# Pneumatic, mind-controlled prosthetic arm (right side)

**Who needs it and why**
- Rehabilitation groups and limb clinics fitting adults who have lost an arm at the shoulder.
- They want an arm worn without surgery, driven by brain signals from a headset.

**What it must do**
- Obey six commands: forearm up and down, hand turned left and right, hand open and closed. Any digit can be left out of a move.
- If power fails, or the wearer stops it, it stays where it is and keeps its grip. The wearer can still release it by hand.
- The other hand sets the shoulder angle, up to 50° forward. It must stay there under load.

**Targets**
- Payload at the palm: 0.3 kg, raised through at least 80° at the elbow.
- Hand turn: at least 80°.
- Fingertip pinch: at least 3.5 N.
- Shoulder pivot to fingertip: 900 mm at most.
- Mass: 2.2 kg at most, without tank and battery.
- Electrical power: 13 W at most.

**What it must fit**
- Air at 4 bar from a worn tank, through an 8 mm hose.
- 12 V from a belt pack, with a 5.5 × 2.1 mm plug.
- Our signal-matching computer, 66 × 56 mm, and its 2.5-inch drive, 100 × 70 × 9.5 mm. Both ride in the arm.
- Harness webbing 38 mm wide, carrying the arm without a made-to-measure socket.

**Use and care**
- Dry, indoor use. Covers are not needed.
- Clinic staff replace worn parts with hex keys, screwdrivers and small spanners.

**Volume and cost**
- Ten arms a year.
- Aim for €4,000 an arm in parts and shop time.
- We are a small medical-device maker with a general machine shop and regular suppliers of castings, mouldings, prints, sheet metal, springs, textiles and electronics.

The designer's answer:

## What 0.3 kg asks of the joints

The payload sits 100 mm below the wrist, which is 335 mm from the elbow and 635 mm from the shoulder. With the forearm level it asks 0.3 × 9.81 × 0.335 = 1.0 N m. I estimate the forearm at 0.63 kg and the hand at 0.29 kg; they add about 1.6 N m, so the elbow needs 2.6 N m. The shoulder's worst case is the loaded upper arm held 60° forward with the forearm level, about 6.7 N m.

## Cylinders or braided muscles

At 4 bar, a cylinder for those 2.6 N m, on a 22 mm lever at the bent elbow, needs a bore of about 20 mm. It is a metal barrel with a sliding seal, and every leak there lets the pose sink. A braided muscle is a latex tube in polyester sleeving between two turned ends. It is 11 mm across when slack, and all its seals are static. Tube and sleeving are cut from stock, which suits ten arms a year and the cost aim.

The price is a pull that falls with stroke. A finger muscle starts at 277 N and ends at 61 N, so I check every joint at the end of its travel. The arm has eight muscles: two for the elbow, one for the wrist and one for each digit.

## Keeping the grip when power goes

Ordinary exhausting valves would drop the load in a power failure. I use four closed-centre valves, each with one coil to fill and one to vent. With neither on, the air is trapped. They serve biceps, triceps, wrist and hand.

A full valve for each digit would add four stations, 66 mm of manifold and 88 g. Instead, one station feeds all five digits through normally closed valves of 4 g each. A digit whose small valve stays shut sits out the move. A latching stop switch cuts the supply to all nine valves, and manual vents let the muscles down. For a digit, the override on its small valve must be pressed together with the vent.

## A frame of flat plates

Moulded shells would need tools for ten sets a year. Aluminium plates of equal weight would be about 2.3 mm thick, too thin for M3 threads in their edges. I choose 6 mm ABS, faced from 6.35 mm sheet so that it fits its grooves, and pocketed to 2.5 mm where nothing is fixed. Countersunk screws join the plates into two channels, open at the front because no covers are needed.

The end wall above the wrist is 6061 aluminium. Five stalled finger muscles pull 5 × 277 = 1,385 N against it. A slot for the cords leaves only 16 mm of its width at the middle. Even if the wrist disc spreads the pull to its edges, the wall sees 692 N × 14.8 mm / (16 × 6² / 6) = 107 MPa there, more than twice what ABS can bear.

## The elbow

The forearm turns inside the upper arm on an 8 mm anodised aluminium pin in flanged polymer bushes. The biceps pulls on a pin in front of the axis. At 90° its lever is 22.4 mm, so 154 N gives 3.4 N m against the 2.6 needed.

Gravity could lower the forearm, but its torque vanishes as the arm hangs straight. A triceps therefore pulls a cord that is screwed to the elbow tube, behind the axis. When it is unpowered and the arm is straight, that cord hangs slack by 32 mm. Stop pins in arc slots meet rubber buffers at 0 and 90°.

## The shoulder, and what straps can hold

Two phenolic friction washers hold the joint. Three nested pairs of disc springs press with 1,700 N, so friction holds 2 × 1,700 × 0.25 × 12.5 mm = 10.6 N m against 6.7. The saddle is bent aluminium sheet with a foam pad.

The wearer's side is weaker. I estimate that pad and straps pass only 2 to 4 N m of twist.

## Turning the wrist without pulling the fingers

Finger cords led outside the 48 mm hub would be dragged 38 mm round it by a 90° turn. I pass them through a hollow 7075 neck on the wrist's axis, so turning hardly changes their length. The acetal hub runs on two 7801 angular-contact bearings, which take the cords' thrust. The neck's 22 mm flange passes it to the acetal disc at 1,385 / 226 mm² = 6 MPa.

A muscle turns the hand through a cord at 13 mm radius. A second muscle for the return would need another valve station and more room in the forearm, so a torsion spring does it. At 90° the muscle gives 0.82 N m and the spring takes 0.61, which leaves 0.21 N m. A steel pin in a notch of the hub stops the turn at both ends.

## Fingers from 13.4 mm of stroke

One 0.8 mm cord bends all three hinges of a finger. It lies 3.1 mm from each straight hinge, and a rounded bridge holds it off the axis as the hinge bends. Full curl then takes 13.4 mm, within what a 78 mm muscle can give.

At the pinch the end hinge is the weakest. With 76 N of pull, a quarter lost in the bends, a 2.5 mm lever and 18 N mm taken by the spring, the tip presses with about 4.2 N at 30 mm.

Links and palm are powder-printed PA12. Their cord tunnels and spring pockets would be slow to mill and dear to mould at this volume. The links' pin and spring-leg holes are drilled afterwards. The thumb stands on a ball that the other hand swivels and a screw clamps. Its cord runs in a sheath that ends on the thumb, so swivelling leaves the cord's length alone.

## Hoses and leads across moving joints

Air enters by 6 mm tube and branches in 4 mm. Two tubes cross the elbow with slack, and the upper arm's outer wall is notched so that the wrist muscle's hose clears it when the elbow bends. The power lead is clipped to the arm and to the saddle, with a loop between for the shoulder's swing. Valve leads have plugs small enough for the holes in the walls.

The driver board carries thirteen valve switches and a 5 V converter. The computer stands below it, and its drive lies outside the outer wall under clear acrylic.

## Building and servicing

1. Build and leak-test each muscle. Pin the fingers from the tip up.
2. Press the neck into the upper wrist bearing while the hub's lower seat is still empty, so a tube can back that bearing's inner ring. The lower bearing follows.
3. Fit ribs, header and end wall to the forearm's back, then close the side walls and screw the hand's neck fast in the wrist disc.
4. Build the upper arm, join the elbow, and thread the cords.
5. Fit saddle, straps and cap.

Screw eyes on the seven muscles that pull cords take up slack by 2 mm either way. The palm cover comes off with screws. The walls also need their pressed plugs or bushes drawn. An M3 screw across the wrist disc holds the neck, where a driven pin would need a punch. The hub comes as one spare with its neck, spring, bearings and circlip, so the clinic needs no circlip pliers.

## Against the brief

The model doesn't yet have any of the changes that this list requires before release: it lacks the digits' own vent buttons and the padded frame with its waist belt, and it still has the driven pins of the biceps and fingers and the pressed plugs and bushes.

- **Six commands, digits left out:** provided by the valves; recognition is to be tested.
- **Hold without power:** provided by valves that shut without current; how long they hold is to be tested. Releasing a digit with one hand is missed: its two buttons sit on different sides of the elbow, some 200 mm apart. Before release each digit must get a vent button of its own between its small valve and its muscle, outside the forearm where the other hand can reach it, and sprung shut so that it can't be left open. The middle and ring fingers have their ports at the back of the header, and the way from there to their buttons has to be worked out.
- **Payload through 80°:** met at the elbow by calculation, 3.4 N m against 2.6 at 90°. Pad and straps must pass the same 2.6 N m to the wearer, which lies inside my 2 to 4 N m estimate, so lifting in the harness alone is to be tested.
- **Hand turn:** the stops allow 90°, but only 0.21 N m is left at the end for friction and a load held off-centre; to be tested.
- **Pinch 3.5 N:** 4.2 N calculated; to be tested, since it rests on assumed friction.
- **Shoulder to 50°:** met at the joint by calculation: it reaches 60° and holds 10.6 N m at an assumed friction of 0.25.
- **Length:** met, 300 + 235 + 134 + 118 = 787 mm against 900.
- **Mass:** to be weighed. The specification says 1.75 kg; my sum of the pieces is nearer 2.0 kg. Both are under 2.2.
- **Power:** about 12.5 W calculated; to be measured, since only 0.5 W is in hand. Four bank coils and five small valves take 6.5 W; computer and drive take about 6 W through the converter.
- **Air, power, computer, drive and webbing interfaces:** met in size: a coupling for the 8 mm hose, a 5.5 × 2.1 mm jack for 12 V, fixings for the 66 × 56 mm computer and the 100 × 70 × 9.5 mm drive, and a buckle for 38 mm webbing. The bank's valves are rated at 7 bar against 4. The small valves' rating isn't listed; before release the supplier must confirm 4 bar in both directions.
- **Harness without a socket:** missed. To set the shoulder, or hold the loaded arm out, the saddle must sit on a socket fitted to the wearer. The brief rules that out, so before release a padded frame in stock sizes must take the twist down to a waist belt: 10.6 N m over 300 mm is 35 N at each end. Together with the digits' five vent buttons, it has to fit in the 0.2 kg left.
- **Hand-tool service:** missed in part. Screws, cords and hose clamps need only the listed tools, and a crimped muscle is replaced whole, but the pins of the biceps and fingers need a punch, and the walls' pressed plugs and bushes must be drawn. Before release, screwed pins must replace the driven ones, and the plugs and bushes must slide in and be trapped by the parts beside them; how the pins stay tight while their joints turn, and the play that the sliding fits add, have to be worked out.
- **Cost:** not costed. Flat plates, cut-to-length muscles, printed links and the absence of moulds serve it, but parts and shop time for ten arms a year must still be priced against the €4,000.

There are three more weak spots. The grip in a closed fist falls to an estimated 2.6 N at each fingertip; whether that keeps hold of the payload is to be tested. The thumb's cord loses almost half its pull in its bends. At the pinch that still leaves (105 N × 0.55 × 5.3 mm − 22 N mm) / 70 mm, about 4.1 N. The finger muscles just touch when fully swollen; if their sleeving chafes in a life test, the header's 18 mm spacing must grow. Speed of movement is also to be tested.

design.py (build123d, millimetres) builds the pieces and their assembly, and ends with product, the parts list, where each made piece names the folder of its shop programs. Its other words: bodies: what moves as one, the first standing still; joins: how the copies of a body hold; joints: a tree, each at 0 in the pose drawn; stops: copies that meet at the end of a range; loops: pins that close a linkage; couples: gears, screws, belts and cables; springs: their two ends; cables: drawn only; order: each copy with the way it comes from, and how far; show: about six seconds of the product at work; stands: false if it is held, hung or bolted down; mounted: what a wall, door or bench holds; slings: cloth or cord fast to two bodies; yearly: how many are made in a year; spec: the ratings, loads, sizes and flows of such a product; drives: what moves each axis; tools: tool points with their payload. Part 1 of 5:

FILE: design.py
"""A right-arm prosthesis moved by braided air muscles. It hangs from a shoulder saddle, palm forward."""
import functools
import math

from build123d import *


X, Y, Z = Vector(1, 0, 0), Vector(0, 1, 0), Vector(0, 0, 1)
CUT = Mode.SUBTRACT
PITCH = {2: 0.4, 3: 0.5, 4: 0.7, 5: 0.8, 6: 1.0, 8: 1.25}
CLEARANCE = {3: 3.4, 4: 4.5, 5: 5.5}
PRESS, PLUG_PRESS = 0.05, 0.09
PRINTED_PLAY = 0.35  # round a pin that runs in a printed hole
INSERT_D, INSERT_LENGTH = 5, 6


def sin(degrees):
    return math.sin(math.radians(degrees))


def cos(degrees):
    return math.cos(math.radians(degrees))


def hole(at, along, d, depth, **more):
    """A drilled hole, from its mouth."""
    return dict(at=Vector(at), along=Vector(along), d=d, depth=depth, **more)


def tapped(at, along, m, thread, depth=None):
    return hole(at, along, round(m - PITCH[m] + 0.01, 1), depth or thread + 3 * PITCH[m], tap=m, tap_depth=thread)


def tapped_through(at, along, m, thickness):
    return tapped(at, along, m, thickness + 2 * PITCH[m], thickness + 4 * PITCH[m])


def sunk(at, along, m, thickness):
    """A through hole for an ISO 10642 screw."""
    return hole(at, along, CLEARANCE[m], thickness + 1, countersink=round(2.24 * m + 0.1, 1))


def seats(places, depth):
    """Printed holes for heat-set inserts, with room for the screws' tips."""
    return [hole(point(place), way(place, z=-1), d, long, angle=180) for place in places for d, long in ((INSERT_D, INSERT_LENGTH + 0.5), (CLEARANCE[4], depth))]


# ---- Skeleton. Each link has its origin on the axis that carries it.
UPPER_ARM, FOREARM, HAND = 300, 235, 134
FINGERS = {"index": (-35.5, 45, 29), "middle": (-14, 53, 35), "ring": (7.5, 45, 35), "little": (29, 35, 23)}  # x, first link, second link
FINGERTIP = 30
WRIST_Z = HAND + sum(FINGERS["middle"][1:]) + FINGERTIP
ELBOW_Z = WRIST_Z + FOREARM
SHOULDER_Z = ELBOW_Z + UPPER_ARM
UPPER, FORE, WRIST = Pos(0, 0, SHOULDER_Z), Pos(0, 0, ELBOW_Z), Pos(0, 0, WRIST_Z)
SHOULDER_RANGE, ELBOW_RANGE, WRIST_RANGE, FINGER_RANGE, THUMB_RANGE = (-15, 60), (0, 90), (0, 90), (0, 75), (-25, 43)

# ---- Channels
WALL, SHEET = 6, 6.35  # every plate is faced to thickness, so that the sheet's tolerance stays out of the grooves and the elbow
DADO, DADO_PLAY, DADO_RUN_OUT = 1.5, 0.1, 3
POCKET, POCKET_R, POCKET_REAR = 3.5, 5, 18  # lightening pockets
END_R = 32  # half the depth of the channels
BACK_Y = 24
BACK_MID = BACK_Y + WALL / 2
UPPER_HALF, ELBOW_GAP = 46, 1.2  # between the walls at the elbow: a bush's flange, and 0.3 of end play on each side
FORE_HALF = UPPER_HALF - WALL - ELBOW_GAP
UPPER_BACK = (-274, -34)
UPPER_BACK_TAB = (-30, -8, -22)  # left, right, top; carries the valve bank
UPPER_SCREWS = (-48, -154, -260)
FORE_END, FORE_FRONT, FORE_CORNER_R, FORE_TAPER = -238, -18, 24, -52  # the round end runs out into the front edge at the last
FORE_BACK = (FORE_END, -32)
FORE_SCREWS = (-46, -88, -205)
INNER_RIB_Z, OUTER_RIB_Z, END_WALL_Z = -185, -191, -222  # undersides
RIB_SPLIT, OUTER_RIB_FRONT, END_WALL_FRONT = -11, -32, -20
END_WALL_SCREWS, RIB_SCREW_Y, RIB_BACK_SCREWS = (-3, 14), -3, {-1: (-25,), 1: (-5, 28)}
CORD_SLOT, CORD_HOLE = 16, 4
KNOT_WELL = (6.5, 4)  # each cord's knot sinks into the rib, which leaves it 8 or more under the eye: diameter, depth
EYELET = (1.4, 6.5, 1.5)  # bore, flange, its thickness
TUBE_D, TUBE_BORE, TUBE_SEAT, PLUG_LENGTH, PLUG_HUB, PLUG_FLANGE, PLUG_RECESS = 38, 36, 36.3, 6, 16, 1.5, (29, 3.5)
ELBOW_TUBE_Y, ELBOW_PLUG_SCREW_Y = 10, 13  # the tube lies behind the elbow's axis and leaves the biceps a short lever
CORD_SCREW_TURN = 10  # the triceps' cord ends this far behind the top of the elbow tube
PIVOT_D, BUSH_D, BUSH_LENGTH, BUSH_FLANGE = 8, 10, 10, (15, 0.9)
STOP_R, STOP_TURN, STOP_D, STOP_LENGTH = 24.5, 20, 8, 5  # the stops stand behind the axis and run in arc slots
STOP_SLOT, STOP_BUFFER = 8.2, 8  # a rubber buffer is glued into each end of a slot
BUFFER_TURN = 2 * math.degrees(math.asin((STOP_D + STOP_BUFFER) / 4 / STOP_R))
STOP_AT, *BUFFERS_AT = [(STOP_R * sin(STOP_TURN + turn), -STOP_R * cos(STOP_TURN + turn)) for turn in (0, -BUFFER_TURN, ELBOW_RANGE[1] + BUFFER_TURN)]
STOP_PIN, STOP_FLANGE = (6.2, 6.5), (13, 0.7)
SPARE_HOLE, UPPER_SPARE_AT, FORE_SPARE_AT = 4, (12, -184), (30, -152)
LEAD_HOLE, UPPER_LEAD_AT, FORE_LEAD_AT, LEAD_CLIP_STAND = 11, (2, -102), (15.2, -72), 6
HOSE_NOTCH = (-14, -274, -256)  # lets the wrist muscle's hose pass the outer wall with the elbow bent: back, bottom, top
SEAM_D, SEAM_W, SEAM_DEPTH = 1, 0.8, 0.4  # seams across an edge, and in a face
EDGE_SEAMS, UPPER_BACK_SEAMS, FORE_BACK_SEAMS = {-1: (-147, -185, -268), 1: (-158,)}, (-184,), (-104, -158, -193, -210)

# ---- Harness
SADDLE_T, SADDLE_BEND_R, SADDLE_TOP, SADDLE_W = 2.28, 2.3, 34, 36
SADDLE_PLATE, SADDLE_CORNER_R = (70, -42, 22), 10  # the plate on the wearer's side: width, bottom, top
SADDLE_EAR, EAR_SCREW = (46, 12), (41, 6)  # behind the plate, for the power lead's clip: its end and height; the screw's place
FRICTION_D, FRICTION_T, BOLT_D, BOLT_HOLE = 36, 1, 8, 8.2
BOLT_END, BOLT_THREAD, BOLT_RELIEF = 18, 11, 1.5  # the shoulder bolt is plain in the bushes, the legs and the disc springs: how far it stands out, its thread and the relief
# Three nested pairs of disc springs stand face to face. Each disc's cone is pressed from 0.55 to 0.15 and gives 850 N, so the stack presses with 1700 N after 1.2 mm
DISC_SPRING, DISC_SPRING_CONE, DISC_NEST, DISC_PACKS = (18, BOLT_HOLE, 0.8), 0.15, 2, 3
NUT_WASHER = (16, 8.4, 1.6)  # spans the thread's relief
SADDLE_HALF = UPPER_HALF + WALL + FRICTION_T
PAD_T, PAD_HOLE = 10, 20
SADDLE_FACE = SADDLE_TOP + SADDLE_T
ANCHOR_X, ANCHOR_W, ANCHOR_STEP = (6, 46), 36, (24, 49.5)  # the step under the straps: from x, height
ANCHOR_FOOT_SCREWS, STRAP_SCREW = ((15, -9), (15, 9)), (35, 9)
CLOTH, CAP_HALF = 1.2, 45
CAP_LINE, CAP_RADII = ((46, 58), (12, 63.5), (-61, 39), (-102, -58)), (60, 36)
CAP_HEM_TURN, CAP_SEAM = 16, 0.5
CAP_STITCH, CAP_WELTS, CAP_WELT = (45, 0.1), ((1.5, 5), (6.5, 10)), 0.6  # a seam along each edge: its place round the puff in degrees, and how far it draws the puff in; the hem's two welts, and their height
CAP_ROWS = (  # inner edge, outer edge, how far the cloth bulges
    ((44, 47.5), (47, 57.8), 4), ((27, 42), (27, 61), 7), ((8, 35), (3, 60.2), 10), ((-13, 30), (-21, 52.4), 8),
    ((-33, 27), (-44, 44.7), 11), ((-41, 18), (-58.6, 36.4), 9), ((-43, 3), (-71.1, 15), 12), ((-44, -16), (-80.9, -8), 9),
    ((-51, -36), (-89.3, -28), 13), ((-56, -54), (-96.9, -46), 9), ((-59, -71), (-102.5, -59.3), 6))
TAB_X, TAB_FLAP = (-44, -28), ((-44, 26), (-29, 26), (-26, 5), (-37, -16), (-44, -22))
STRAP_W, STRAP_FOLDED = 38, 17
STRAP_ROWS = (  # centre, width, turn from flat
    ((72, -20, 48), 26, 32), ((110, -42, 38), STRAP_W, 56), ((180, -66, 28), STRAP_W, 70), ((260, -80, 14), STRAP_W, 80),
    ((375, -76, -13), STRAP_W, 86), ((438, -52, -34), STRAP_W, 90), ((459, -28, -44), STRAP_W, 90))
BUCKLE_AT, BUCKLE, STRAP_TAIL = (461, 0, -45), (8, 44, 46), Vector(-4, 32.5)

# ---- Valve bank and electrics
BANK_X, BANK_Z, BANK, BANK_HOLES = -19, -72, (53, 100), 86
BANK_REAR, BANK_FACE, VALVE_FACE, PORT_Y, PLUG_Y = -11, -30, -43, -18, -37
BANK_LEFT = BANK_X - BANK[0] / 2
VALVE_PITCH, VALVE_SEAT = 16.5, -40
VALVE_SCREWS = [(x, z) for x in (-23.5, 23.5) for z in (-5, 5)]
STATIONS = [BANK_Z - 1 + (1.5 - k) * VALVE_PITCH for k in range(4)]
PORTS = [z - 8 for z in STATIONS]
SUPPLY_Z, EXHAUST_Z = -40, -117
BANK_POSTS = [BANK_Z + s * BANK_HOLES / 2 for s in (1, -1)]
WINDOW = (12, EXHAUST_Z - 5, SUPPLY_Z + 6.5)  # width, bottom, top
BOARD_T, BOARD_SPACER, BOARD_LEAN = 1.6, 15, 12
BOARD = Pos(-19, BACK_Y - BOARD_SPACER, -148.5) * Rot(0, BOARD_LEAN, 0) * Rot(90, 0, 0)
BOARD_TOP = 64
BOARD_OUTLINE = ((-23, 0), (23, 0), (23, 24), (16, BOARD_TOP), (-23, BOARD_TOP))
BOARD_HOLES, BOARD_HOLE_D, BOARD_POST_D = ((-18.5, 22), (18.5, 14), (11, 58)), 3.2, 10
BOARD_POST = (BOARD.inverse() * Pos(BANK_X, 0, BANK_POSTS[1])).position
JST_PH, JST_XH = (2, 1.95, 4.8), (2.5, 2.45, 6.1)  # pitch, from the last pole to the end, height
SOCKETS = {"Power": (-19, 2, JST_XH), "Valve": (-3, 10, JST_PH), "Logic": (16, 6, JST_PH), "Bank": (-8, 12, JST_PH)}  # x, poles, series
SOCKET_PLACES = {name: Pos(x, BOARD_TOP * (name == "Bank"), BOARD_T) * Rot(0, 0, 180 * (name == "Bank")) for name, (x, _, _) in SOCKETS.items()}  # the last is on the upper edge
SOCKET_DEPTH, PLUG_REACH = 7.6, 15
COMPUTER_SPACER, COMPUTER_Y, COMPUTER_Z = 14, (-34, 22), (-241, -175)
COMPUTER_X = -UPPER_HALF + COMPUTER_SPACER
COMPUTER_HOLES = [(y, z) for y in (-12, 16) for z in (-235, -181)]
DRIVE, DRIVE_Z = (9.5, 69.9, 100), -237  # SFF-8201 2.5-inch drive
DRIVE_HOLES = [(y, DRIVE_Z + z) for y in (-30.9, 30.9) for z in (14, 90.6)]
SIDE_PLATE, SIDE_PLATE_T = (78, 124), 2
SIDE_PLATE_Z = DRIVE_Z + DRIVE[2] / 2
SIDE_POSTS = [(y, SIDE_PLATE_Z + z) for y, z in ((-18, 56), (18, 56), (-24, -56))]
SATA = (4.8, 40.6, 43)  # SFF-8223 data and power connector: off centre, socket, plug
SIDE_PLATE_X = -UPPER_HALF - WALL - DRIVE[0]
JACK_AT, STOP_SWITCH_AT = (-39, -218), (8, -258)  # in the back; in the outer wall, under the side plate, where the other hand finds it
POWER_LEAD_D, P_CLIP, BACK_CLIP_AT = 4, (8, 1, 7), (-14, -134)  # the power lead's clips: width, thickness, from the screw to the lead; the one on the back

# ---- Air muscles. A muscle's origin is the outer face of its upper land, and it hangs along -z.
SLIM, MEDIUM, STOUT = (8, 9, 10), (9, 10, 11), (11, 12, 13)  # bladder's bore, bladder, braid
WEAVES = {"Finger": 25, "Thumb": 25, "Biceps": 31, "Triceps": 24, "Wrist": 26}  # the diameter of a braid whose threads lie flat round it
CLAMP_W, CLAMP_SET_IN, BRAID_LAND, LAND_GROOVE, LAND_GROOVES = 7.5, 0.5, 4.5, (0.9, 0.4), (-1.4, -3.2)  # a groove's width and depth; their places
BRAID_GRIP, BLADDER_GRIP, BEAD, LAND, CUFF = 0.08, 0.3, (1.1, -8.8, -9.4), 10, 12  # the bead's height, and its crest from and to
AIR_BORE, LAND_BORE = 2, (5.5, 6.5)
FERRULE_WALL, FERRULE_SLIP = 1.8, 0.8  # a ferrule is turned this much wider in the bore, slipped over the braid, and crimped in a round die to the size drawn
PLUG_TIP, EYE = (7, 2), (8, 2)
EYE_SHANK, EYE_NUT, EYE_TRAVEL = 9, 1.5, 2  # each eye screws in or out by 2 to set its cord, and a thin nut locks it
STEM_M, FINGER_STEM, BARB = 5, 12, (3, 7, 1.6)
FINGER_BOSS, FLATS, SEAL, HEADER_DROP = (8, 3.6), (7, 0.2), (10, 5.3, 1), 14  # the boss seats on a nylon washer under the header
FINGER_MUSCLE = 78

HEADER_LEAN = -7.5
HEADER = Pos(11, 0, -68) * Rot(0, HEADER_LEAN, 0)
HEADER_LENGTH, HEADER_HEIGHT, HEADER_FRONT, HEADER_STEP = 72, 20, -24, 23.5
HEADER_ROW, GALLERY_PORT, FEED_AT = 12, 3, (18.5, -17)
HEADER_STATIONS = [(-27, -1), (-9, -1), (-9, 1), (9, 1), (9, -1)]  # x, row
HEADER_SCREWS, HEADER_SEAM = (-30, -18, 0), -22
HEADER_TENONS = {-1: (-55, -9, 3), 1: (33, -7, 7)}  # by wall: end, front, rear; each rests in a mortise
MORTISE_PLAY = (2.6, 0.5)
DIGITS = ("thumb", "index", "middle", "ring", "little")
FINGER_MUSCLES = [Pos((HEADER * Pos(x, row * HEADER_ROW, 0)).position - Z * HEADER_DROP) for x, row in HEADER_STATIONS]
LINE_D, LINE_BORE, LINES = 3.2, 1.6, {-1: (6.5, 36, 18), 1: (4.5, 14, 40)}  # by row: straight ends, bend radius, turn
HOLD_VALVE, BARB_HEX, HOLD_PLUG = (9, 14, 9), 2, (5.8, 4.4, 4, 2)  # the plug: width, height, depth in its socket, grip
VALVE_PORTS, HOLD_SOCKET = HEADER_ROW - GALLERY_PORT, Pos(0, 3, HOLD_VALVE[2])


def hung(top, toward):
    down = (Vector(toward) - Vector(top)).normalized()
    return Plane(top, x_dir=Y.cross(-down), z_dir=-down).location


BICEPS_TOP, BICEPS_PIN = (38.5, -17, -110), (29, -15, -22)  # on the upper arm, on the forearm
BICEPS = hung(BICEPS_TOP, Vector(BICEPS_PIN) - Z * UPPER_ARM)
BICEPS_REACH = (Vector(BICEPS_TOP) - Vector(BICEPS_PIN) + Z * UPPER_ARM).length
BICEPS_EYE, BICEPS_PIN_D = 6.5, 4
BICEPS_SWAY, BICEPS_STROKE = (-4, 0.5), 37.5
BICEPS_HEAD = (8, BICEPS_EYE + 4.5)
BICEPS_MUSCLE = BICEPS_REACH - BICEPS_EYE
BICEPS_LEAN = math.degrees(math.asin((BICEPS_TOP[0] - BICEPS_PIN[0]) / BICEPS_REACH))
TRUNNION_D, TRUNNION_HALF, TRUNNION_SEAT, STUB_D, STUB_LENGTH, BICEPS_STEM = 10, 7.2, 4.4, 5, 4, 10
TRUNNION_AT = Vector(BICEPS_TOP) + Z * TRUNNION_SEAT
TRUNNION_SPOT = 12.7
CHEEK_X, CHEEK_R, BRACKET_WEB, BRACKET_TOP, BRACKET_FOOT = (27, 31), 4.5, (-10.5, -3.5), 9, (5, 36)  # the foot runs up the wall: thickness, top
BRACKET_SCREWS = [(sum(BRACKET_WEB) / 2, TRUNNION_AT.Z + z) for z in (-0.5, 16, 32)]
BICEPS_ROOM = (-27, -123)  # the front and top of the pocket that the biceps swells into; above it the wall is solid
FORK_X, FORK_R, FORK_GAP, FORK_WEB = (21, FORE_HALF), 5.5, 8.8, 8
FORK_SCREWS = ((-10, -33), (0, -44), (11, -35))

CORD_D = 1.5
LOOP_R = (TUBE_D + CORD_D) / 2
TRICEPS_HANG, TRICEPS_MUSCLE, TRICEPS_HEAD, ROPE_HOLE_Z, SIDE_PORT_Z = 32, 210, (10, 12.5), 9.5, 4
PORT_SEAT = (5.5, 0.9)
TRICEPS_LINE = hung((21, 0, 0), (28.5, 16, -UPPER_ARM))
TRICEPS = TRICEPS_LINE * Pos(0, 0, -TRICEPS_HANG)
TRICEPS_ANCHOR = Pos(FORE_HALF - PLUG_LENGTH / 2, ELBOW_TUBE_Y, 0) * Rot(-CORD_SCREW_TURN, 0, 0) * Pos(0, 0, TUBE_D / 2)
TRICEPS_STROKE = round(TRICEPS_ANCHOR.position.Y + TRICEPS_ANCHOR.position.Z)

WRIST_MUSCLE_TOP, WRIST_MUSCLE = (-37.5, -36.5, -25.5), 133
ROTATOR = hung(WRIST_MUSCLE_TOP, (-20, -28, -152.5))
WRIST_HEAD, WRIST_STEM, WRIST_LUG_SHELF, WRIST_LUG_T = 9, 15, 8, 14
WRIST_PORT_RISE, WRIST_PORT_SEAT, WRIST_BORE_END = 30, 3.2, 3
WRIST_PORT = Pos(0, 0, 2.2) * Rot(0, WRIST_PORT_RISE - 90, 0) * Pos(0, 0, 4.9)
WRIST_LUG_SCREWS, WRIST_LUG_NOSE, WRIST_LUG_R = ((-15, -20.5), (-24.5, -7)), (-37, -13, 7.5), 5.5
WRIST_LUG_BOSS = ((-44, -32.8), (-19, -7))  # it stands before the wall's edge: its front and rear, its bottom and top
WRIST_LUG_ROOM, WRIST_LUG_BLEND = 8.5, 2  # round the inlet's head and its nut: the radius, and the blend of every inside corner
WRIST_CORD_AT = (-16, -26)

# ---- Wrist, from the underside of the disc
DISC_D, DISC_T, EAR_R = 48, 13, 6.5
DISC_SCREWS, DISC_SEAM = ((-13, 13), (13, 13), (17.5, -6)), (226, 1.5)  # the seam's place in degrees, and its width
GUIDE_AT, GUIDE_LEAN, GUIDE_D, GUIDE_BORE = (-23.5, -13, 6.5), 10, 4.5, 2.1
GUIDE_SEAT, GUIDE_BEND_R, GUIDE_HEADING, GUIDE_MOUTH = 4, 7, 50, 0.5  # its top sits in the end wall, and its foot bends toward the cord's groove
GUIDE_WAY, GUIDE_EXIT = Vector(-sin(GUIDE_LEAN), 0, -cos(GUIDE_LEAN)), Vector(cos(GUIDE_HEADING), sin(GUIDE_HEADING), 0)
GUIDE_TOP = Vector(GUIDE_AT) - GUIDE_WAY * ((DISC_T - GUIDE_AT[2]) / cos(GUIDE_LEAN) + GUIDE_SEAT)
GUIDE = Plane(GUIDE_TOP, x_dir=GUIDE_EXIT - GUIDE_WAY * GUIDE_EXIT.dot(GUIDE_WAY), z_dir=GUIDE_WAY).location
GUIDE_FLARE = (3, 1.7)  # the cord turns where it enters the end wall, so the mouth is flared: radius, depth
GUIDE_SCREW = Plane(GUIDE_AT, x_dir=Y, z_dir=Y.cross(GUIDE_WAY)).location  # square to the tube
GUIDE_LENGTH, GUIDE_BEND = 41.5, round(GUIDE_WAY.get_angle(GUIDE_EXIT))
GUIDE_END = Pos(GUIDE_BEND_R, 0, GUIDE_LENGTH) * Rot(0, GUIDE_BEND, 0) * Pos(-GUIDE_BEND_R, 0, GUIDE_MOUTH)
NECK_D, JOURNAL_D, NECK_BORE, NECK_END = 14, 12, 8, -51
NECK_FLANGE, NECK_MOUTH_R = (22, 1.5), 2  # the flange takes the tendons' thrust to the disc
NECK_ARBOR = (-15, 1)  # inside the hub the neck is as thick as its flange, a greased arbor for the wrist spring: its lower end and lead-in
NECK_THROAT = (6, -2)  # the bore is narrower beside the cross pin: diameter, from z
NECK_PIN_D, NECK_PIN_X, NECK_PIN_Z, NECK_PIN_TURN, NECK_SLOT = 3, 6.05, 8.5, 10, 3.175  # the cross pin is a screw, which lies in a slot across the neck
NECK_SCREW_SEAT, NECK_SCREW_LENGTH = 18, 30  # the seat of its head, from the middle of the slot
NECK_SLOT_X = NECK_PIN_X - NECK_PIN_D / 2 - 0.05
NECK_PIN = Rot(0, 0, NECK_PIN_TURN) * Pos(NECK_PIN_X, 0, NECK_PIN_Z) * Rot(90, 0, 0)
BEARING_D, BEARING_W, BEARINGS = 21, 5, (-21, -48)  # 7801 angular contact, back to back
HUB_TOP, HUB_FOOT, HUB_SPIGOT, HUB_D, HUB_CROWN_D = -5, -35, 32, 48, 36
HUB_GROOVE, HUB_RECESS, HUB_BORE = (25, -32.5, -29.5), 31, 19
HUB_SCREW_TURNS, HUB_SCREW_Z, HUB_SEAM_Z = (35, 145), -39.5, -11
CORD_PIN, CORD_PIN_R = (3, 10), 18  # the cord's eye lies round a pin across the groove
WRIST_CORD_R = HUB_GROOVE[0] / 2 + 0.5
WRIST_STOP_D, WRIST_STOP_LENGTH, WRIST_STOP_R, WRIST_STOP_TURN = 4, 40, 20.6, 115  # a pin behind the hub runs in a notch of its rim
WRIST_STOP_AT, NOTCH_R, NOTCH_FLOOR = (WRIST_STOP_R * cos(WRIST_STOP_TURN), WRIST_STOP_R * sin(WRIST_STOP_TURN)), 2.4, -21
WRIST_SPRING = dict(wire=1.7, r=13.5, turns=4, pitch=2, knee=3, legs=(7, 6), free=50)
WRIST_SPRING_Z, WRIST_SPRING_HOLE = -5.4, 2.1

# ---- Hand
PALM_HALF, PALM_TOP, PALM_WAIST = 11, -62, -85
PALM_LEFT, PALM_RIGHT, KNUCKLE_LEFT, KNUCKLE_RIGHT = -40.5, 37.5, -51, 41
MOUNT_RIGHT, MOUNT_TOP, MOUNT_FOOT, MOUNT_FACE, MOUNT_R = -4.5, -37, -81, -23, 25
CAVITY, CAVITY_FLOOR = (-34, 31, -117, -68), -8.5  # the room for the cords
COVER_T, COVER_LAP = 1.5, 2.5
COVER_SCREWS = [(x, z) for x in (CAVITY[0] + 2, CAVITY[1] - 2) for z in (CAVITY[2] + 14, CAVITY[3] - 2)]
CORD_FAN = (10, 12.5, 6)  # from the neck to the cavity: half its width above and below, half its depth
NAME_SEAT, NAME_SEAT_DEPTH, MOUNT_EDGE = ((-39, 36), (-116, -94), 3.5), 0.8, 1.5  # the name plate's seat: x, z, corner radius
# A hinge: its radius, the width of its tongue, and how far below the axis the cord passes under its bridge.
# The cord runs close to the axis of a straight hinge, which saves the muscle's stroke, and the bridge lifts it away as the hinge bends.
KNUCKLE, MID_HINGE, END_HINGE, TIP_SHARE = (6.5, 15, 3.5), (5.7, 9, 4), (5.3, 8.4, 1.5), 0.7
TENDON_D, TENDON_AT, LIP_R = 0.8, 3.1, 1  # braided UHMWPE; where it lies when taut; the radius of every edge that it slides over in a digit
STOP_LIP = (0.35, 0.75)  # where a tongue's lip meets the fork's floor at full curl, as shares of the hinge's radius
KNUCKLE_PIN, FINGER_PIN, SIDE_PLAY, END_PLAY = 3, 2, 0.3, 0.5
RUNNING_HOLES = {KNUCKLE_PIN: 3.2, FINGER_PIN: 2.45}  # drilled; between the cheeks an ISO 8750 coiled pin keeps its free size, 2.25 at most
KNUCKLE_PIN_X, KNURL, PIN_LEAD, TONGUE_LEAD = (-48, 40), 4, 0.3, 0.5
TUNNEL_D, CORD_SLIT, SPRING_SLOT, SLOT_FLOOR, LEG_HOLE, LEG_FUNNEL = 2, 1.2, 5.4, 3, 2, 4.2
TUNNEL_Y = (TUNNEL_D - TENDON_D) / 2 - TENDON_AT  # a taut cord lies on the palm side of its tunnel
FINGER_SPRING = dict(wire=0.6, r=2.4, turns=7, pitch=0.62, leg=10, free=36)  # music wire, bent to 1130 MPa at the stop
SPRING_HALF = FINGER_SPRING["turns"] * FINGER_SPRING["pitch"] / 2
LEG_HOLE_X = (SPRING_SLOT - LEG_HOLE) / 2
LEG_HOLE_Y = FINGER_SPRING["r"] - round(math.sqrt(((LEG_HOLE - FINGER_SPRING["wire"]) / 2) ** 2 - (SPRING_HALF - LEG_HOLE_X) ** 2) + 0.01, 2)  # each leg bears on the back of its hole
PALM_SEAM, PALM_PINHOLES, LUG_PINHOLES = ((-36.5, -81), (-42.5, -108)), ((5, -67.5), (33, -67.5)), (-46.5, -24.7, -3.2, 18.3, 39)
BALL_AT, BALL_D, BALL_STEM, BALL_STEM_D, BALL_PIN, BALL_PIN_LENGTH = (-23, -19, -56), 21, 22.5, 6, 3, 35
THUMB_YAW, THUMB_RISE, THUMB_KINK, THUMB_BENT = 55, 36, 13, -THUMB_RANGE[0]
THUMB_LINKS, THUMB_HINGE, THUMB_W, THUMB_ROOT = (38.5, 38, 44.5), (7, 9, 5), 14, 13  # long enough to meet the fingertips
THUMB_SWIVEL, THUMB_CURL = (-55, 0), THUMB_RANGE[1] - THUMB_RANGE[0]
BALL = Pos(BALL_AT) * Rot(0, 0, -THUMB_YAW) * Plane((0, 0, 0), x_dir=-Y, z_dir=(-cos(THUMB_RISE), 0, -sin(THUMB_RISE))).location
THUMB_BASE = BALL * Pos(0, 0, -THUMB_LINKS[0]) * Rot(-THUMB_KINK, 0, 0)
THUMB_MID = THUMB_BASE * Rot(-THUMB_BENT, 0, 0)
THUMB_TIP = THUMB_MID * Pos(0, 0, -THUMB_LINKS[1]) * Rot(-THUMB_BENT, 0, 0)
THUMB_STEM = THUMB_BASE.inverse() * BALL
THUMB_PIN_Z = 19


def bend_end(r, turn):
    """The end of a bend that starts along z and turns toward x."""
    return Pos(r, 0, 0) * Rot(0, turn, 0) * Pos(-r, 0, 0)


# The thumb's cord runs straight from the neck's rounded mouth into a seat in the palm. From there to the thumb's first hinge it slides in the PTFE liner of its sheath
SHEATH_D, SHEATH_LINER_D, SHEATH_FERRULE, SHEATH_LEAN, SHEATH_SEAT_AT = 3, 1.6, (6, 8), 45, 17
SHEATH_BEND_R, SHEATH_BEND, SHEATH_HEADING = 10.5, 115, 135  # its bend in the palm's cavity, which ends in the front wall
SHEATH_LINE = Pos(-NECK_BORE / 2 - 0.5, 0, NECK_END) * Rot(0, 180 + SHEATH_LEAN, 0)
SHEATH_SEAT = SHEATH_LINE * Pos(0, 0, SHEATH_SEAT_AT)
SHEATH_MOUTH = SHEATH_SEAT * Pos(0, 0, SHEATH_FERRULE[1]) * Rot(0, 0, -SHEATH_HEADING)
THUMB_BEND_R, THUMB_BEND, THUMB_HEADING, FERRULE_AT = 5, 68, 128, 4.5  # the liner's bend in the thumb's base, from the hinge to the sheath's ferrule
THUMB_MOUTH = Pos(0, -TENDON_AT, THUMB_HINGE[0] + END_PLAY) * Rot(0, 0, -THUMB_HEADING)
THUMB_TUNNEL = THUMB_MOUTH * bend_end(THUMB_BEND_R, THUMB_BEND)
FIRST_LINKS = [WRIST * Pos(x, 0, -HAND) for x, first, second in FINGERS.values()]
SECOND_LINKS = [WRIST * Pos(x, 0, -HAND - first) for x, first, second in FINGERS.values()]
END_LINKS = [WRIST * Pos(x, 0, -HAND - first - second) for x, first, second in FINGERS.values()]


def cord_draw(hinge, angle):
    """How much cord a hinge gives up when it bends so far, and the cord's lever there. The taut cord wraps the tunnel's lip above and the bridge below."""
    (r, _, bridge), wrap = hinge, LIP_R + TENDON_D / 2
    above, below = Vector(0, -TENDON_AT - wrap, r + END_PLAY + LIP_R), Vector(0, -TENDON_AT - wrap, -bridge)
    bent = below.rotate(Axis.X, -angle)
    return (above - below).length - (above - bent).length - wrap * math.radians(angle), abs(above.cross(bent).X) / (above - bent).length - wrap


FINGER_HINGES = ((KNUCKLE, 1), (MID_HINGE, 1), (END_HINGE, TIP_SHARE))
FINGER_STROKE = round(sum(cord_draw(hinge, share * FINGER_RANGE[1])[0] for hinge, share in FINGER_HINGES), 1)
THUMB_STROKE = round(2 * cord_draw(THUMB_HINGE, THUMB_CURL)[0], 1)
THUMB_MUSCLE = round(FINGER_MUSCLE - THUMB_STROKE * THUMB_BENT / THUMB_CURL, 1)


# ---- Features
def block(x, y, z, mode=Mode.ADD):
    with Locations((min(x), min(y), min(z))):
        Box(abs(x[1] - x[0]), abs(y[1] - y[0]), abs(z[1] - z[0]), align=Align.MIN, mode=mode)


def rod(d, at, along, length, mode=Mode.ADD):
    with Locations(Plane(Vector(at), z_dir=along)):
        Cylinder(d / 2, length, align=(Align.CENTER, Align.CENTER, Align.MIN), mode=mode)


def prism(flats, z0, z1, mode=Mode.ADD):
    """A hexagon about z."""
    with BuildSketch(Plane.XY.offset(z0)) as section:
        RegularPolygon(flats / 2, 6, major_radius=False)
    extrude(section.sketch, z1 - z0, mode=mode)


def outline(points, radii=None):
    """A flat face through points, with a radius at the corners that have one."""
    with BuildSketch() as sketch:
        area = sum(a[0] * b[1] - a[1] * b[0] for a, b in zip(points, [*points[1:], points[0]]))
        Polygon(*(points if area > 0 else points[::-1]), align=None)
        for point, r in zip(points, radii or ()):
            if r:
                fillet(sketch.vertices().sort_by_distance((*point, 0))[0], r)
    return sketch.sketch


def rectangle(u, v, r=0):
    return outline([(u[0], v[0]), (u[1], v[0]), (u[1], v[1]), (u[0], v[1])], [r] * 4)


def belted(circles):
    """The face inside a belt laid anticlockwise round circles (u, v, radius)."""
    runs = []
    for a, b in zip(circles, [*circles[1:], circles[0]]):
        turn = math.atan2(b[1] - a[1], b[0] - a[0]) - math.acos((a[2] - b[2]) / math.dist(a[:2], b[:2]))
        runs.append([Vector(c[0] + c[2] * math.cos(turn), c[1] + c[2] * math.sin(turn)) for c in (a, b)])
    with BuildSketch() as sketch:
        with BuildLine():
            for (a, b), (c, _) in zip(runs, [*runs[1:], runs[0]]):
                Line(a, b)
                TangentArc(b, c, tangent=b - a)
        make_face()
    return sketch.sketch


def across(sketch, x0, x1, mode=Mode.ADD):
    """Extrudes a sketch in y and z along x."""
    extrude(Plane.YZ.offset(x0) * sketch, x1 - x0, dir=X, mode=mode)


def through(sketch, y0, y1, mode=Mode.ADD):
    """Extrudes a sketch in x and z along y."""
    extrude(Plane.XZ.offset(-y0) * sketch, y1 - y0, dir=Y, mode=mode)


def upward(sketch, z0, z1, mode=Mode.ADD):
    extrude(Plane.XY.offset(z0) * sketch, z1 - z0, dir=Z, mode=mode)


def turned(points, radii=None, mode=Mode.ADD, at=Location()):
    """Revolves a half section (radius, z) about z."""
    revolve(at * (Plane.XZ * outline(points, radii)), Axis.Z.located(at), mode=mode)


def curved(d, place, r, turn, mode=Mode.ADD):
    """A round bar or tunnel along a bend."""
    revolve(place * round_window(d), Axis(point(place, r), way(place, 0, 1, 0)), turn, mode=mode)


def drill(holes):
    for h in holes:
        r, depth = h.get("ream", h["d"]) / 2, h["depth"]
        point = 0 if h.get("angle") == 180 else h["d"] / 2 * cos(59) / sin(59)
        wall = [(r, depth)]
        if "tap" in h:
            wall += [(r, h["tap_depth"]), (r := h["tap"] / 2, h["tap_depth"])]
        if "countersink" in h:
            wall += [(r, h["countersink"] / 2 - r), (r := h["countersink"] / 2, 0)]
        turned([(0, -1), (0, depth + point), *wall, (r, -1)], mode=CUT, at=Plane(h["at"], z_dir=h["along"]).location)


def sleeve(outer, bore, length):
    with BuildPart() as part:
        rod(outer, (0, 0, 0), Z, length)
        rod(bore, (0, 0, 0), Z, length, CUT)
    return part.part


def point(place, x=0, y=0, z=0):
    return (place * Pos(x, y, z)).position


def way(place, x=0, y=0, z=1):
    return point(place, x, y, z) - point(place)


def facing(at, out):
    """A place whose z points out of a face."""
    return Plane(Vector(at), z_dir=out).location


def heads(holes):
    """The places of the screws in these holes."""
    return [facing(h["at"], -h["along"]) for h in holes]


# ---- Harness
def saddle_holes():
    return [*(hole((s * (SADDLE_HALF + SADDLE_T), 0, 0), X * -s, BOLT_HOLE, SADDLE_T + 1) for s in (-1, 1)), tapped_through((SADDLE_HALF + SADDLE_T, *EAR_SCREW), -X, 3, SADDLE_T)]


def saddle_plate():
    w, bottom, top = SADDLE_PLATE
    return rectangle((-w / 2, w / 2), (bottom, top), SADDLE_CORNER_R)


def saddle_ear():
    (end, height), z = SADDLE_EAR, EAR_SCREW[1]
    return rectangle((0, end), (z - height / 2, z + height / 2), 3)


def make_saddle():
    out = SADDLE_HALF + SADDLE_T
    with BuildPart() as saddle:
        through(outline([(-out, 0), (-out, SADDLE_FACE), (out, SADDLE_FACE), (out, 0), (SADDLE_HALF, 0), (SADDLE_HALF, SADDLE_TOP), (-SADDLE_HALF, SADDLE_TOP), (-SADDLE_HALF, 0)],
                        [0, SADDLE_BEND_R + SADDLE_T, SADDLE_BEND_R + SADDLE_T, 0, 0, SADDLE_BEND_R, SADDLE_BEND_R, 0]), -SADDLE_W / 2, SADDLE_W / 2)
        rod(SADDLE_W, (-out, 0, 0), X, SADDLE_T)
        across(saddle_plate(), SADDLE_HALF, out)
        across(saddle_ear(), SADDLE_HALF, out)
        drill(saddle_holes())
        for x, y in ANCHOR_FOOT_SCREWS:
            rod(CLEARANCE[4], (x, y, SADDLE_TOP), Z, SADDLE_T, CUT)
    return saddle.part


def make_saddle_pad():
    with BuildPart() as pad:
        across(saddle_plate(), 0, PAD_T)
        rod(PAD_HOLE, (0, 0, 0), X, PAD_T, CUT)
    return pad.part


def make_friction_washer():
    return sleeve(FRICTION_D, BOLT_HOLE, FRICTION_T)


def make_disc_spring():
    outer, bore, t = DISC_SPRING
    with BuildPart() as spring:
        turned([(bore / 2, DISC_SPRING_CONE), (outer / 2, 0), (outer / 2, t), (bore / 2, t + DISC_SPRING_CONE)])
    return spring.part


BOLT_SHANK, BOLT_LENGTH = BOLT_D - 0.03, 2 * (SADDLE_HALF + SADDLE_T) + BOLT_END
BOLT_HEAD_THREAD = tapped((0, 0, 0), Z, 5, 10)


def shoulder_bolt_end():
    """The thread and its relief."""
    r, root = BOLT_SHANK / 2, BOLT_LENGTH - BOLT_THREAD
    return [(r - 0.8, BOLT_LENGTH), (r, BOLT_LENGTH - 0.8), (r, root), (r - 0.85, root), (r - 0.85, root - BOLT_RELIEF), (r, root - BOLT_RELIEF)]


def make_shoulder_bolt():
    """A low screw and a washer are its head, on the wearer's side."""
    with BuildPart() as bolt:
        turned([(0, BOLT_LENGTH), *shoulder_bolt_end(), (BOLT_SHANK / 2, 0.4), (BOLT_SHANK / 2 - 0.4, 0), (0, 0)])
        drill([BOLT_HEAD_THREAD])
    return bolt.part


def gusset_side(inset):
    """The cap's side view, closed below, inset from the outside of the cloth."""
    points, below = [Vector(p) for p in CAP_LINE], Vector(CAP_LINE[0][0], CAP_LINE[-1][1] - 40)
    normals = [Z.cross(b - a).normalized() for a, b in zip(points, points[1:])]
    mitres = [normals[0], *((a + b) / (1 + a.dot(b)) for a, b in zip(normals, normals[1:])), normals[-1]]
    line = [p + m * inset for p, m in zip(points, mitres)]
    ends = [points[-1] + normals[-1] * 5, below, points[0] + normals[0] * 5]
    return outline([(p.X, p.Y) for p in line + ends], [0, *(r - inset for r in CAP_RADII)])


def make_cap_gusset():
    with BuildPart() as gusset:
        through(gusset_side(0), -CAP_HALF, CAP_HALF)
        through(gusset_side(CLOTH), -CAP_HALF, CAP_HALF, CUT)
    return gusset.part


def cap_trim():
    """The hem and the strap end of a side panel: least z, greatest x."""
    ends = [[Vector(p[0], 0, p[1]).rotate(Axis.Y, -CAP_HEM_TURN) for p in row[:2]] for row in (CAP_ROWS[-1], CAP_ROWS[0])]
    return max(p.Z for p in ends[0]) + 0.5, min(p.X for p in ends[1]) - 0.5


def cap_body(side, inset, foot):
    """The puff of a side panel, square to its hem, from y = foot outward."""
    steps = list(range(len(CAP_ROWS)))
    inner, outer = (Edge.make_spline([Vector(row[k][0], row[2], row[k][1]).rotate(Axis.Y, -CAP_HEM_TURN) for row in CAP_ROWS], parameters=steps) for k in (0, 1))
    arches, (stitch, drawn_in) = [], CAP_STITCH
    seams = (0, stitch, 180 - stitch, 180)
    for n in range(3 * steps[-1] + 1):
        a, b = (Vector(edge.geom_adaptor().Value(n / 3)) for edge in (inner, outer))
        middle, half = (a + b) / 2 - Y * a.Y, (b - a).normalized() * ((b - a).length / 2 - inset)
        spots = {t: middle + (half * cos(t) + Y * side * (a.Y - inset) * sin(t)) * (1 - drawn_in * (t in seams[1:3])) for t in range(0, 181, 15)}
        spans = [[spots[t] for t in range(start, end + 1, 15)] for start, end in zip(seams, seams[1:])]
        arches.append(Wire([*(Edge.make_spline(span, parameters=list(range(len(span)))) for span in spans), Edge.make_line(spots[180], spots[0])]))
    with BuildPart() as puff:
        add(Solid.make_loft(arches))
        block((-200, 200), (side * foot, side * 50), (-200, 200), Mode.INTERSECT)
    return puff.part


def hemmed(side, inset, foot):
    """The puff with the welts of its hem."""
    hem, raised = cap_trim()[0], cap_body(side, inset - CAP_WELT, foot)
    with BuildPart() as puff:
        add(cap_body(side, inset, foot))
        for low, high in CAP_WELTS:
            add(raised & Pos(0, 0, hem + (low + high) / 2) * Box(400, 100, high - low - inset, mode=Mode.PRIVATE))
    return puff.part


def cap_panel(side):
    hem, end = cap_trim()
    with BuildPart() as panel:
        add(hemmed(side, 0, CAP_SEAM))
        block((-200, end), (-50, 50), (hem, 200), Mode.INTERSECT)
        add(hemmed(side, CLOTH, CAP_SEAM / 2), mode=CUT)
    return panel.part


def make_cap_front():
    return cap_panel(-1)


def make_cap_rear():
    return cap_panel(1)


def make_cap_tab():
    with BuildPart() as tab:
        rod(TUBE_D + 2 * CLOTH, (TAB_X[0], 0, 0), X, TAB_X[1] - TAB_X[0])
        block(TAB_X, (CLOTH - CAP_HALF, 0), (TUBE_D / 2 - 0.2, TUBE_D / 2 + CLOTH - 0.2))
        through(outline(TAB_FLAP), -CAP_HALF, CLOTH - CAP_HALF)
        rod(TUBE_D, (TAB_X[0], 0, 0), X, TAB_X[1] - TAB_X[0], CUT)
    return tab.part


ANCHOR_INSERTS = [*(facing((x, y, SADDLE_FACE), -Z) for x, y in ANCHOR_FOOT_SCREWS), *(facing((STRAP_SCREW[0], s * STRAP_SCREW[1], ANCHOR_STEP[1]), Z) for s in (-1, 1))]


def make_strap_anchor():
    with BuildPart() as anchor:
        block(ANCHOR_X, (-ANCHOR_W / 2, ANCHOR_W / 2), (SADDLE_FACE, 80))
        through(gusset_side(CLOTH), -CAP_HALF, CAP_HALF, Mode.INTERSECT)
        block((ANCHOR_STEP[0], ANCHOR_X[1]), (-CAP_HALF, CAP_HALF), (ANCHOR_STEP[1], 80), CUT)
        for x in range(ANCHOR_X[0] + 3, ANCHOR_X[1] - 4, 7):
            for s in (-1, 1):
                block((x, x + 4), (s * (ANCHOR_W / 2 - 3), s * ANCHOR_W), (SADDLE_FACE + 2, ANCHOR_STEP[1] - 2), CUT)
        drill(seats(ANCHOR_INSERTS, 11.5))
    return anchor.part


def strap(side):
    flat = ANCHOR_STEP[1] + CLOTH / 2
    rows = [((ANCHOR_X[1], -STRAP_SCREW[1], flat), STRAP_FOLDED, 0), *STRAP_ROWS, ((BUCKLE_AT[0], -BUCKLE[1] / 2 + 8, BUCKLE_AT[2]), STRAP_W, 90)]
    centres = [Vector(p[0], -side * p[1], p[2]) for p, _, _ in rows]
    ways = [X, *((b - a).normalized() for a, b in zip(centres, centres[2:])), Y * -side]
    planes = [Plane(c, x_dir=Z.cross(w).rotate(Axis((0, 0, 0), w), -side * turn), z_dir=w) for c, w, (_, _, turn) in zip(centres, ways, rows)]
    with BuildPart() as webbing:
        loft([plane * rectangle((-w / 2, w / 2), (-CLOTH / 2, CLOTH / 2)) for plane, (_, w, _) in zip(planes, rows)])
        y = side * STRAP_SCREW[1]
        block((ANCHOR_STEP[0] + 2, ANCHOR_X[1]), (y - STRAP_FOLDED / 2, y + STRAP_FOLDED / 2), (ANCHOR_STEP[1], ANCHOR_STEP[1] + CLOTH))
        rod(CLEARANCE[4], (STRAP_SCREW[0], y, ANCHOR_STEP[1]), Z, CLOTH, CUT)
        if side > 0:  # it turns back round the buckle's bar; its tail pulls the harness tight, and is laid on the strap with hook-and-loop
            (x, _, z), bar = BUCKLE_AT, BUCKLE[1] / 2 - 8
            width = (z - STRAP_W / 2, z + STRAP_W / 2)
            block((x - CLOTH / 2, x + BUCKLE[0] / 2 + CLOTH), (bar, bar + CLOTH), width)
            face, end, tip = x + BUCKLE[0] / 2, BUCKLE[1] / 2 + 1, Vector(x, 0) + STRAP_TAIL
            upward(outline([(face, bar), (face + CLOTH, bar), (face + CLOTH, end + 0.5), (tip.X + CLOTH, tip.Y + 0.5), (tip.X, tip.Y), (face, end)]), *width)
    return webbing.part


def make_chest_strap():
    return strap(-1)


def make_back_strap():
    return strap(1)


def make_buckle():
    t, length, w = BUCKLE
    with BuildPart() as buckle:
        across(rectangle((-length / 2, length / 2), (-w / 2, w / 2), 4), -t / 2, t / 2)
        for s in (-1, 1):
            block((-t / 2 + 1, t / 2 - 1), (s * (length / 2 - 8), s * length), (-STRAP_W / 2 - 2, STRAP_W / 2 + 2), CUT)
            rod(14, (-t, 0, s * (w / 2 + 2)), X, 2 * t, CUT)
        block((0, t), (length / 2 - 8, length / 2 - 8 + CLOTH + 0.3), (-STRAP_W / 2 - 1, STRAP_W / 2 + 1), CUT)
    return buckle.part


# ---- Channels. side is -1 for the outer wall, 1 for the wall next to the wearer.
def dado(u, v):
    """A groove for the edge of a plate, and its depth."""
    return rectangle((u[0] - DADO_PLAY, u[1] + DADO_PLAY), (v[0] - DADO_PLAY, v[1] + DADO_PLAY), 2.5), DADO


def pocket(*corners):
    """A lightening pocket through corners, or between two opposite ones, and its depth."""
    shape = rectangle(*zip(*corners), POCKET_R) if len(corners) == 2 else outline(corners, [POCKET_R] * len(corners))
    return shape, POCKET


def wall(half, side, shape, windows, pockets, holes):
    with BuildPart() as plate:
        across(shape, side * half, side * (half + WALL))
        for window in windows:
            across(window, side * half, side * (half + WALL), CUT)
        for recess, depth in pockets:
            across(recess, side * half, side * (half + depth), CUT)
        drill(holes)
    return plate.part


def round_window(d, y=0, z=0):
    with BuildSketch() as sketch:
        with Locations((y, z)):
            Circle(d / 2)
    return sketch.sketch

def upper_wall_screws(side):
    return [sunk((side * (UPPER_HALF + WALL), BACK_MID, z), X * -side, 3, WALL) for z in UPPER_SCREWS]


def computer_screws():
    return [sunk((-UPPER_HALF - WALL, y, z), X, 3, WALL) for y, z in COMPUTER_HOLES]


def stub_hole(x, thickness):
    """A bearing for the biceps trunnion."""
    return hole((x, TRUNNION_AT.Y, TRUNNION_AT.Z), X, STUB_D - 0.2, thickness + 0.5, ream=STUB_D)


def pin_way(x, z=0):
    """The biceps pin is pressed in through both inner walls."""
    return hole((x, BICEPS_PIN[1], BICEPS_PIN[2] + z), X, CLEARANCE[BICEPS_PIN_D], WALL)


def panel_thread(at, along, m):
    """A fine thread for a socket or switch that is screwed in from outside."""
    return hole(at, along, m - 1, WALL + 4, tap=m, tap_depth=WALL + 2, pitch=1)


def upper_wall(side):
    """Outline, windows, pockets and holes."""
    inside, out = side * UPPER_HALF, X * side
    windows = [round_window(PLUG_HUB)]
    holes = [hole((inside, 0, -UPPER_ARM), out, PIVOT_D - 0.2, WALL + 0.5, ream=PIVOT_D), hole((inside, STOP_AT[0], STOP_AT[1] - UPPER_ARM), out, 4.2, WALL), *upper_wall_screws(side),
             *(hole((inside, -END_R, z), out, SEAM_D, WALL) for z in EDGE_SEAMS[side] if side > 0 or z > HOSE_NOTCH[2])]
    with BuildSketch() as shape:
        add(belted([(0, 0, END_R), (0, -UPPER_ARM, END_R)]))
        if side < 0:
            rear, bottom, top = HOSE_NOTCH
            add(outline([(-END_R - 1, bottom - 3), (rear, bottom), (rear, top), (-END_R - 1, top + 3)], [0, 6, 6]), mode=CUT)
            fillet([v for v in shape.vertices() if abs(v.X + END_R) < 0.01 and bottom - 4 < v.Y < top + 4], 3)
    if side < 0:
        windows += [rectangle((PORT_Y - WINDOW[0] / 2, PORT_Y + WINDOW[0] / 2), WINDOW[1:], 4), round_window(LEAD_HOLE, *UPPER_LEAD_AT)]
        holes += [*computer_screws(), *(tapped_through((inside - WALL, y, z), X, 3, WALL) for y, z in SIDE_POSTS), panel_thread((inside - WALL, *STOP_SWITCH_AT), X, 10)]
        pockets = [pocket((-6, -92), (POCKET_REAR, -34)), pocket((-26, -174), (POCKET_REAR, -138)), pocket((-26, -228), (POCKET_REAR, -188))]
    else:
        holes += [stub_hole(inside, WALL), pin_way(inside, -UPPER_ARM), *(hole((inside, y, z), out, CLEARANCE[3], WALL) for y, z in BRACKET_SCREWS)]
        pockets = [pocket((BICEPS_ROOM[0], -270), (POCKET_REAR, BICEPS_ROOM[1])), pocket((-26, -58), (POCKET_REAR, -34))]
    groove = dado((BACK_Y, BACK_Y + WALL), (UPPER_BACK[0] - DADO_RUN_OUT, UPPER_BACK[1] + DADO_RUN_OUT))
    return shape.sketch, windows, [groove, *pockets], holes


def make_upper_outer_wall():
    return wall(UPPER_HALF, -1, *upper_wall(-1))


def make_upper_inner_wall():
    return wall(UPPER_HALF, 1, *upper_wall(1))


def edge_taps(half, screws):
    """The threads in a plate's edge for the screws that come through a wall."""
    return [tapped((-h["along"].X * (half + DADO), h["at"].Y, h["at"].Z), h["along"], 3, 9) for h in screws]


def post_screws():
    return [sunk((BANK_X, BACK_Y + WALL, z), -Y, 4, WALL) for z in BANK_POSTS]


def board_foot_screws():
    return [sunk(point(BOARD, x, y, -BOARD_SPACER - WALL), -Y, 3, WALL) for x, y in BOARD_HOLES]


def upper_back():
    w, (bottom, top), (left, right, tab) = UPPER_HALF + DADO, UPPER_BACK, UPPER_BACK_TAB
    shape = outline([(-w, bottom), (w, bottom), (w, top), (right, top), (right, tab), (left, tab), (left, top), (-w, top)], [0, 0, 0, 3, 3, 3, 3, 0])
    windows = [rectangle((-35, 0), (-88, -42), POCKET_R)]  # behind the valve bank
    pockets = [pocket((-30, -267), (35, -267), (35, -42), (8, -42), (8, -148), (-30, -148))]
    holes = [*edge_taps(UPPER_HALF, upper_wall_screws(-1) + upper_wall_screws(1)), *post_screws(), *board_foot_screws(), panel_thread((JACK_AT[0], BACK_Y + WALL, JACK_AT[1]), -Y, 8),
             hole((UPPER_SPARE_AT[0], BACK_Y + WALL, UPPER_SPARE_AT[1]), -Y, SPARE_HOLE, WALL), tapped_through((BACK_CLIP_AT[0], BACK_Y + WALL, BACK_CLIP_AT[1]), -Y, 3, WALL)]
    return shape, windows, pockets, holes


def back(shape, windows, pockets, holes, seams=()):
    with BuildPart() as plate:
        through(shape, BACK_Y, BACK_Y + WALL)
        for window in windows:
            through(window, BACK_Y, BACK_Y + WALL, CUT)
        for recess, depth in pockets:
            through(recess, BACK_Y + WALL - depth, BACK_Y + WALL, CUT)
        for z in seams:
            block((-UPPER_HALF - WALL, UPPER_HALF + WALL), (BACK_Y, BACK_Y + SEAM_DEPTH), (z - SEAM_W / 2, z + SEAM_W / 2), CUT)
        drill(holes)
    return plate.part


def make_upper_back():
    return back(*upper_back(), UPPER_BACK_SEAMS)


def rib_z(side):
    return INNER_RIB_Z if side > 0 else OUTER_RIB_Z


def fore_wall_screws(side):
    """For the back, the rib, the end wall and the elbow plug."""
    places = [[(BACK_MID, z) for z in FORE_SCREWS], [(RIB_SCREW_Y, rib_z(side) + WALL / 2)], [(y, END_WALL_Z + WALL / 2) for y in END_WALL_SCREWS], [(ELBOW_PLUG_SCREW_Y, 0)]]
    return [[sunk((side * (FORE_HALF + WALL), y, z), X * -side, 3, WALL) for y, z in row] for row in places]


def lug_screws(side):
    """For the biceps fork, or the wrist muscle's lug."""
    places = FORK_SCREWS if side > 0 else WRIST_LUG_SCREWS
    return [sunk((side * (FORE_HALF + WALL), y, z), X * -side, 4, WALL) for y, z in places]


def header_face(x, z):
    """The height of the header's top or underside, at z in its own frame, where it passes x."""
    return HEADER.position.Z + (HEADER.position.X - x) * sin(HEADER_LEAN) / cos(HEADER_LEAN) + z / cos(HEADER_LEAN)


def tenon_seat(side):
    """Where a tenon's level seat lies, and the top of the tenon in the wall."""
    x = max(side * FORE_HALF, side * (FORE_HALF + WALL))
    return round(header_face(x, -HEADER_HEIGHT / 2) + 0.1, 1), header_face(x, HEADER_HEIGHT / 2)


def fore_wall(side):
    toe = Vector(FORE_FRONT, FORE_TAPER)
    tangent = (toe.normalized() * END_R).rotate(Axis.Z, -math.degrees(math.acos(END_R / toe.length)))
    with BuildSketch() as shape:
        Circle(END_R)
        add(outline([(tangent.X, tangent.Y), (FORE_FRONT, FORE_TAPER), (FORE_FRONT, FORE_END), (END_R, FORE_END), (END_R, 0), (0, 0)], [0, 4, FORE_CORNER_R]))
    with BuildSketch() as slot:
        SlotArc(Edge.make_circle(STOP_R, start_angle=STOP_TURN - BUFFER_TURN - 90, end_angle=STOP_TURN + ELBOW_RANGE[1] + BUFFER_TURN - 90), STOP_SLOT)
    (_, front, rear), (seat, top), (beside, above) = HEADER_TENONS[side], tenon_seat(side), MORTISE_PLAY
    windows = [slot.sketch, rectangle((front - beside, rear + beside), (seat, top + above), 2.5), *([round_window(LEAD_HOLE, *FORE_LEAD_AT)] if side < 0 else [])]
    grooves = [dado((BACK_Y, BACK_Y + WALL), (FORE_END - DADO_RUN_OUT, FORE_BACK[1] + DADO_RUN_OUT)),
               *(dado((FORE_FRONT - DADO_RUN_OUT, BACK_Y + WALL - 1), (z, z + WALL)) for z in (rib_z(side), END_WALL_Z))]
    pockets = [pocket((FORE_FRONT + 6, rib_z(side) + 12), (POCKET_REAR, round(seat) - 12))]
    bush = hole((side * FORE_HALF, 0, 0), X * side, BUSH_D - 0.2, WALL + 0.5, ream=BUSH_D)
    return shape.sketch, windows, grooves + pockets, [bush, *sum(fore_wall_screws(side), []), *lug_screws(side), *([pin_way(FORE_HALF)] if side > 0 else [])]


def make_forearm_outer_wall():
    return wall(FORE_HALF, -1, *fore_wall(-1))


def make_forearm_inner_wall():
    return wall(FORE_HALF, 1, *fore_wall(1))


def rib_back_screws(side):
    return [sunk((x, BACK_Y + WALL, rib_z(side) + WALL / 2), -Y, 3, WALL) for x in RIB_BACK_SCREWS[side]]


def header_screws():
    return [sunk(point(HEADER, x, BACK_Y + WALL), -Y, 4, WALL) for x in HEADER_SCREWS]


def fore_back():
    holes = [*edge_taps(FORE_HALF, fore_wall_screws(-1)[0] + fore_wall_screws(1)[0]), *rib_back_screws(-1), *rib_back_screws(1), *header_screws()]
    holes += [hole((FORE_SPARE_AT[0], BACK_Y + WALL, FORE_SPARE_AT[1]), -Y, SPARE_HOLE, WALL)]
    return rectangle((-FORE_HALF - DADO, FORE_HALF + DADO), FORE_BACK), [], [pocket((-27, -172), (26, -84)), pocket((-27, -220), (26, -196)), pocket((-27, -58), (26, -39))], holes


def make_forearm_back():
    return back(*fore_back(), FORE_BACK_SEAMS)


def shelf(z, shape, holes):
    with BuildPart() as plate:
        upward(shape, z, z + WALL)
        drill(holes)
    return plate.part


def rib_cords(side):
    return [(p.position.X, p.position.Y) for p in FINGER_MUSCLES if (p.position.X - RIB_SPLIT) * side > 0] + ([WRIST_CORD_AT] if side < 0 else [])


def rib(side):
    z, edge = rib_z(side), side * (FORE_HALF + DADO)
    holes = [*edge_taps(FORE_HALF, fore_wall_screws(side)[1]), *(tapped(h["at"] - Y * WALL, -Y, 3, 7.5) for h in rib_back_screws(side)),
             *(h for x, y in rib_cords(side) for h in (hole((x, y, z + WALL), -Z, CORD_HOLE, WALL), hole((x, y, z + WALL), -Z, *KNOT_WELL, angle=180)))]
    front = FORE_FRONT if side > 0 else OUTER_RIB_FRONT
    return z, outline([(RIB_SPLIT, front), (edge, front), (edge, BACK_Y), (RIB_SPLIT, BACK_Y)], [1.5, 0 if side > 0 else 1.5]), holes


def make_inner_rib():
    return shelf(*rib(1))


def make_outer_rib():
    return shelf(*rib(-1))


def cord_mouth():
    """The wrist cord's way through the end wall, down to the guide tube's seat."""
    top, depth = END_WALL_Z + WALL, GUIDE_FLARE[1]
    middle = Axis(GUIDE_TOP - Z * FOREARM, GUIDE_WAY).intersect(Plane.XY.offset(top - depth / 2))
    return hole((middle.X, middle.Y, top), -Z, GUIDE_BORE + 0.1, WALL - GUIDE_SEAT)
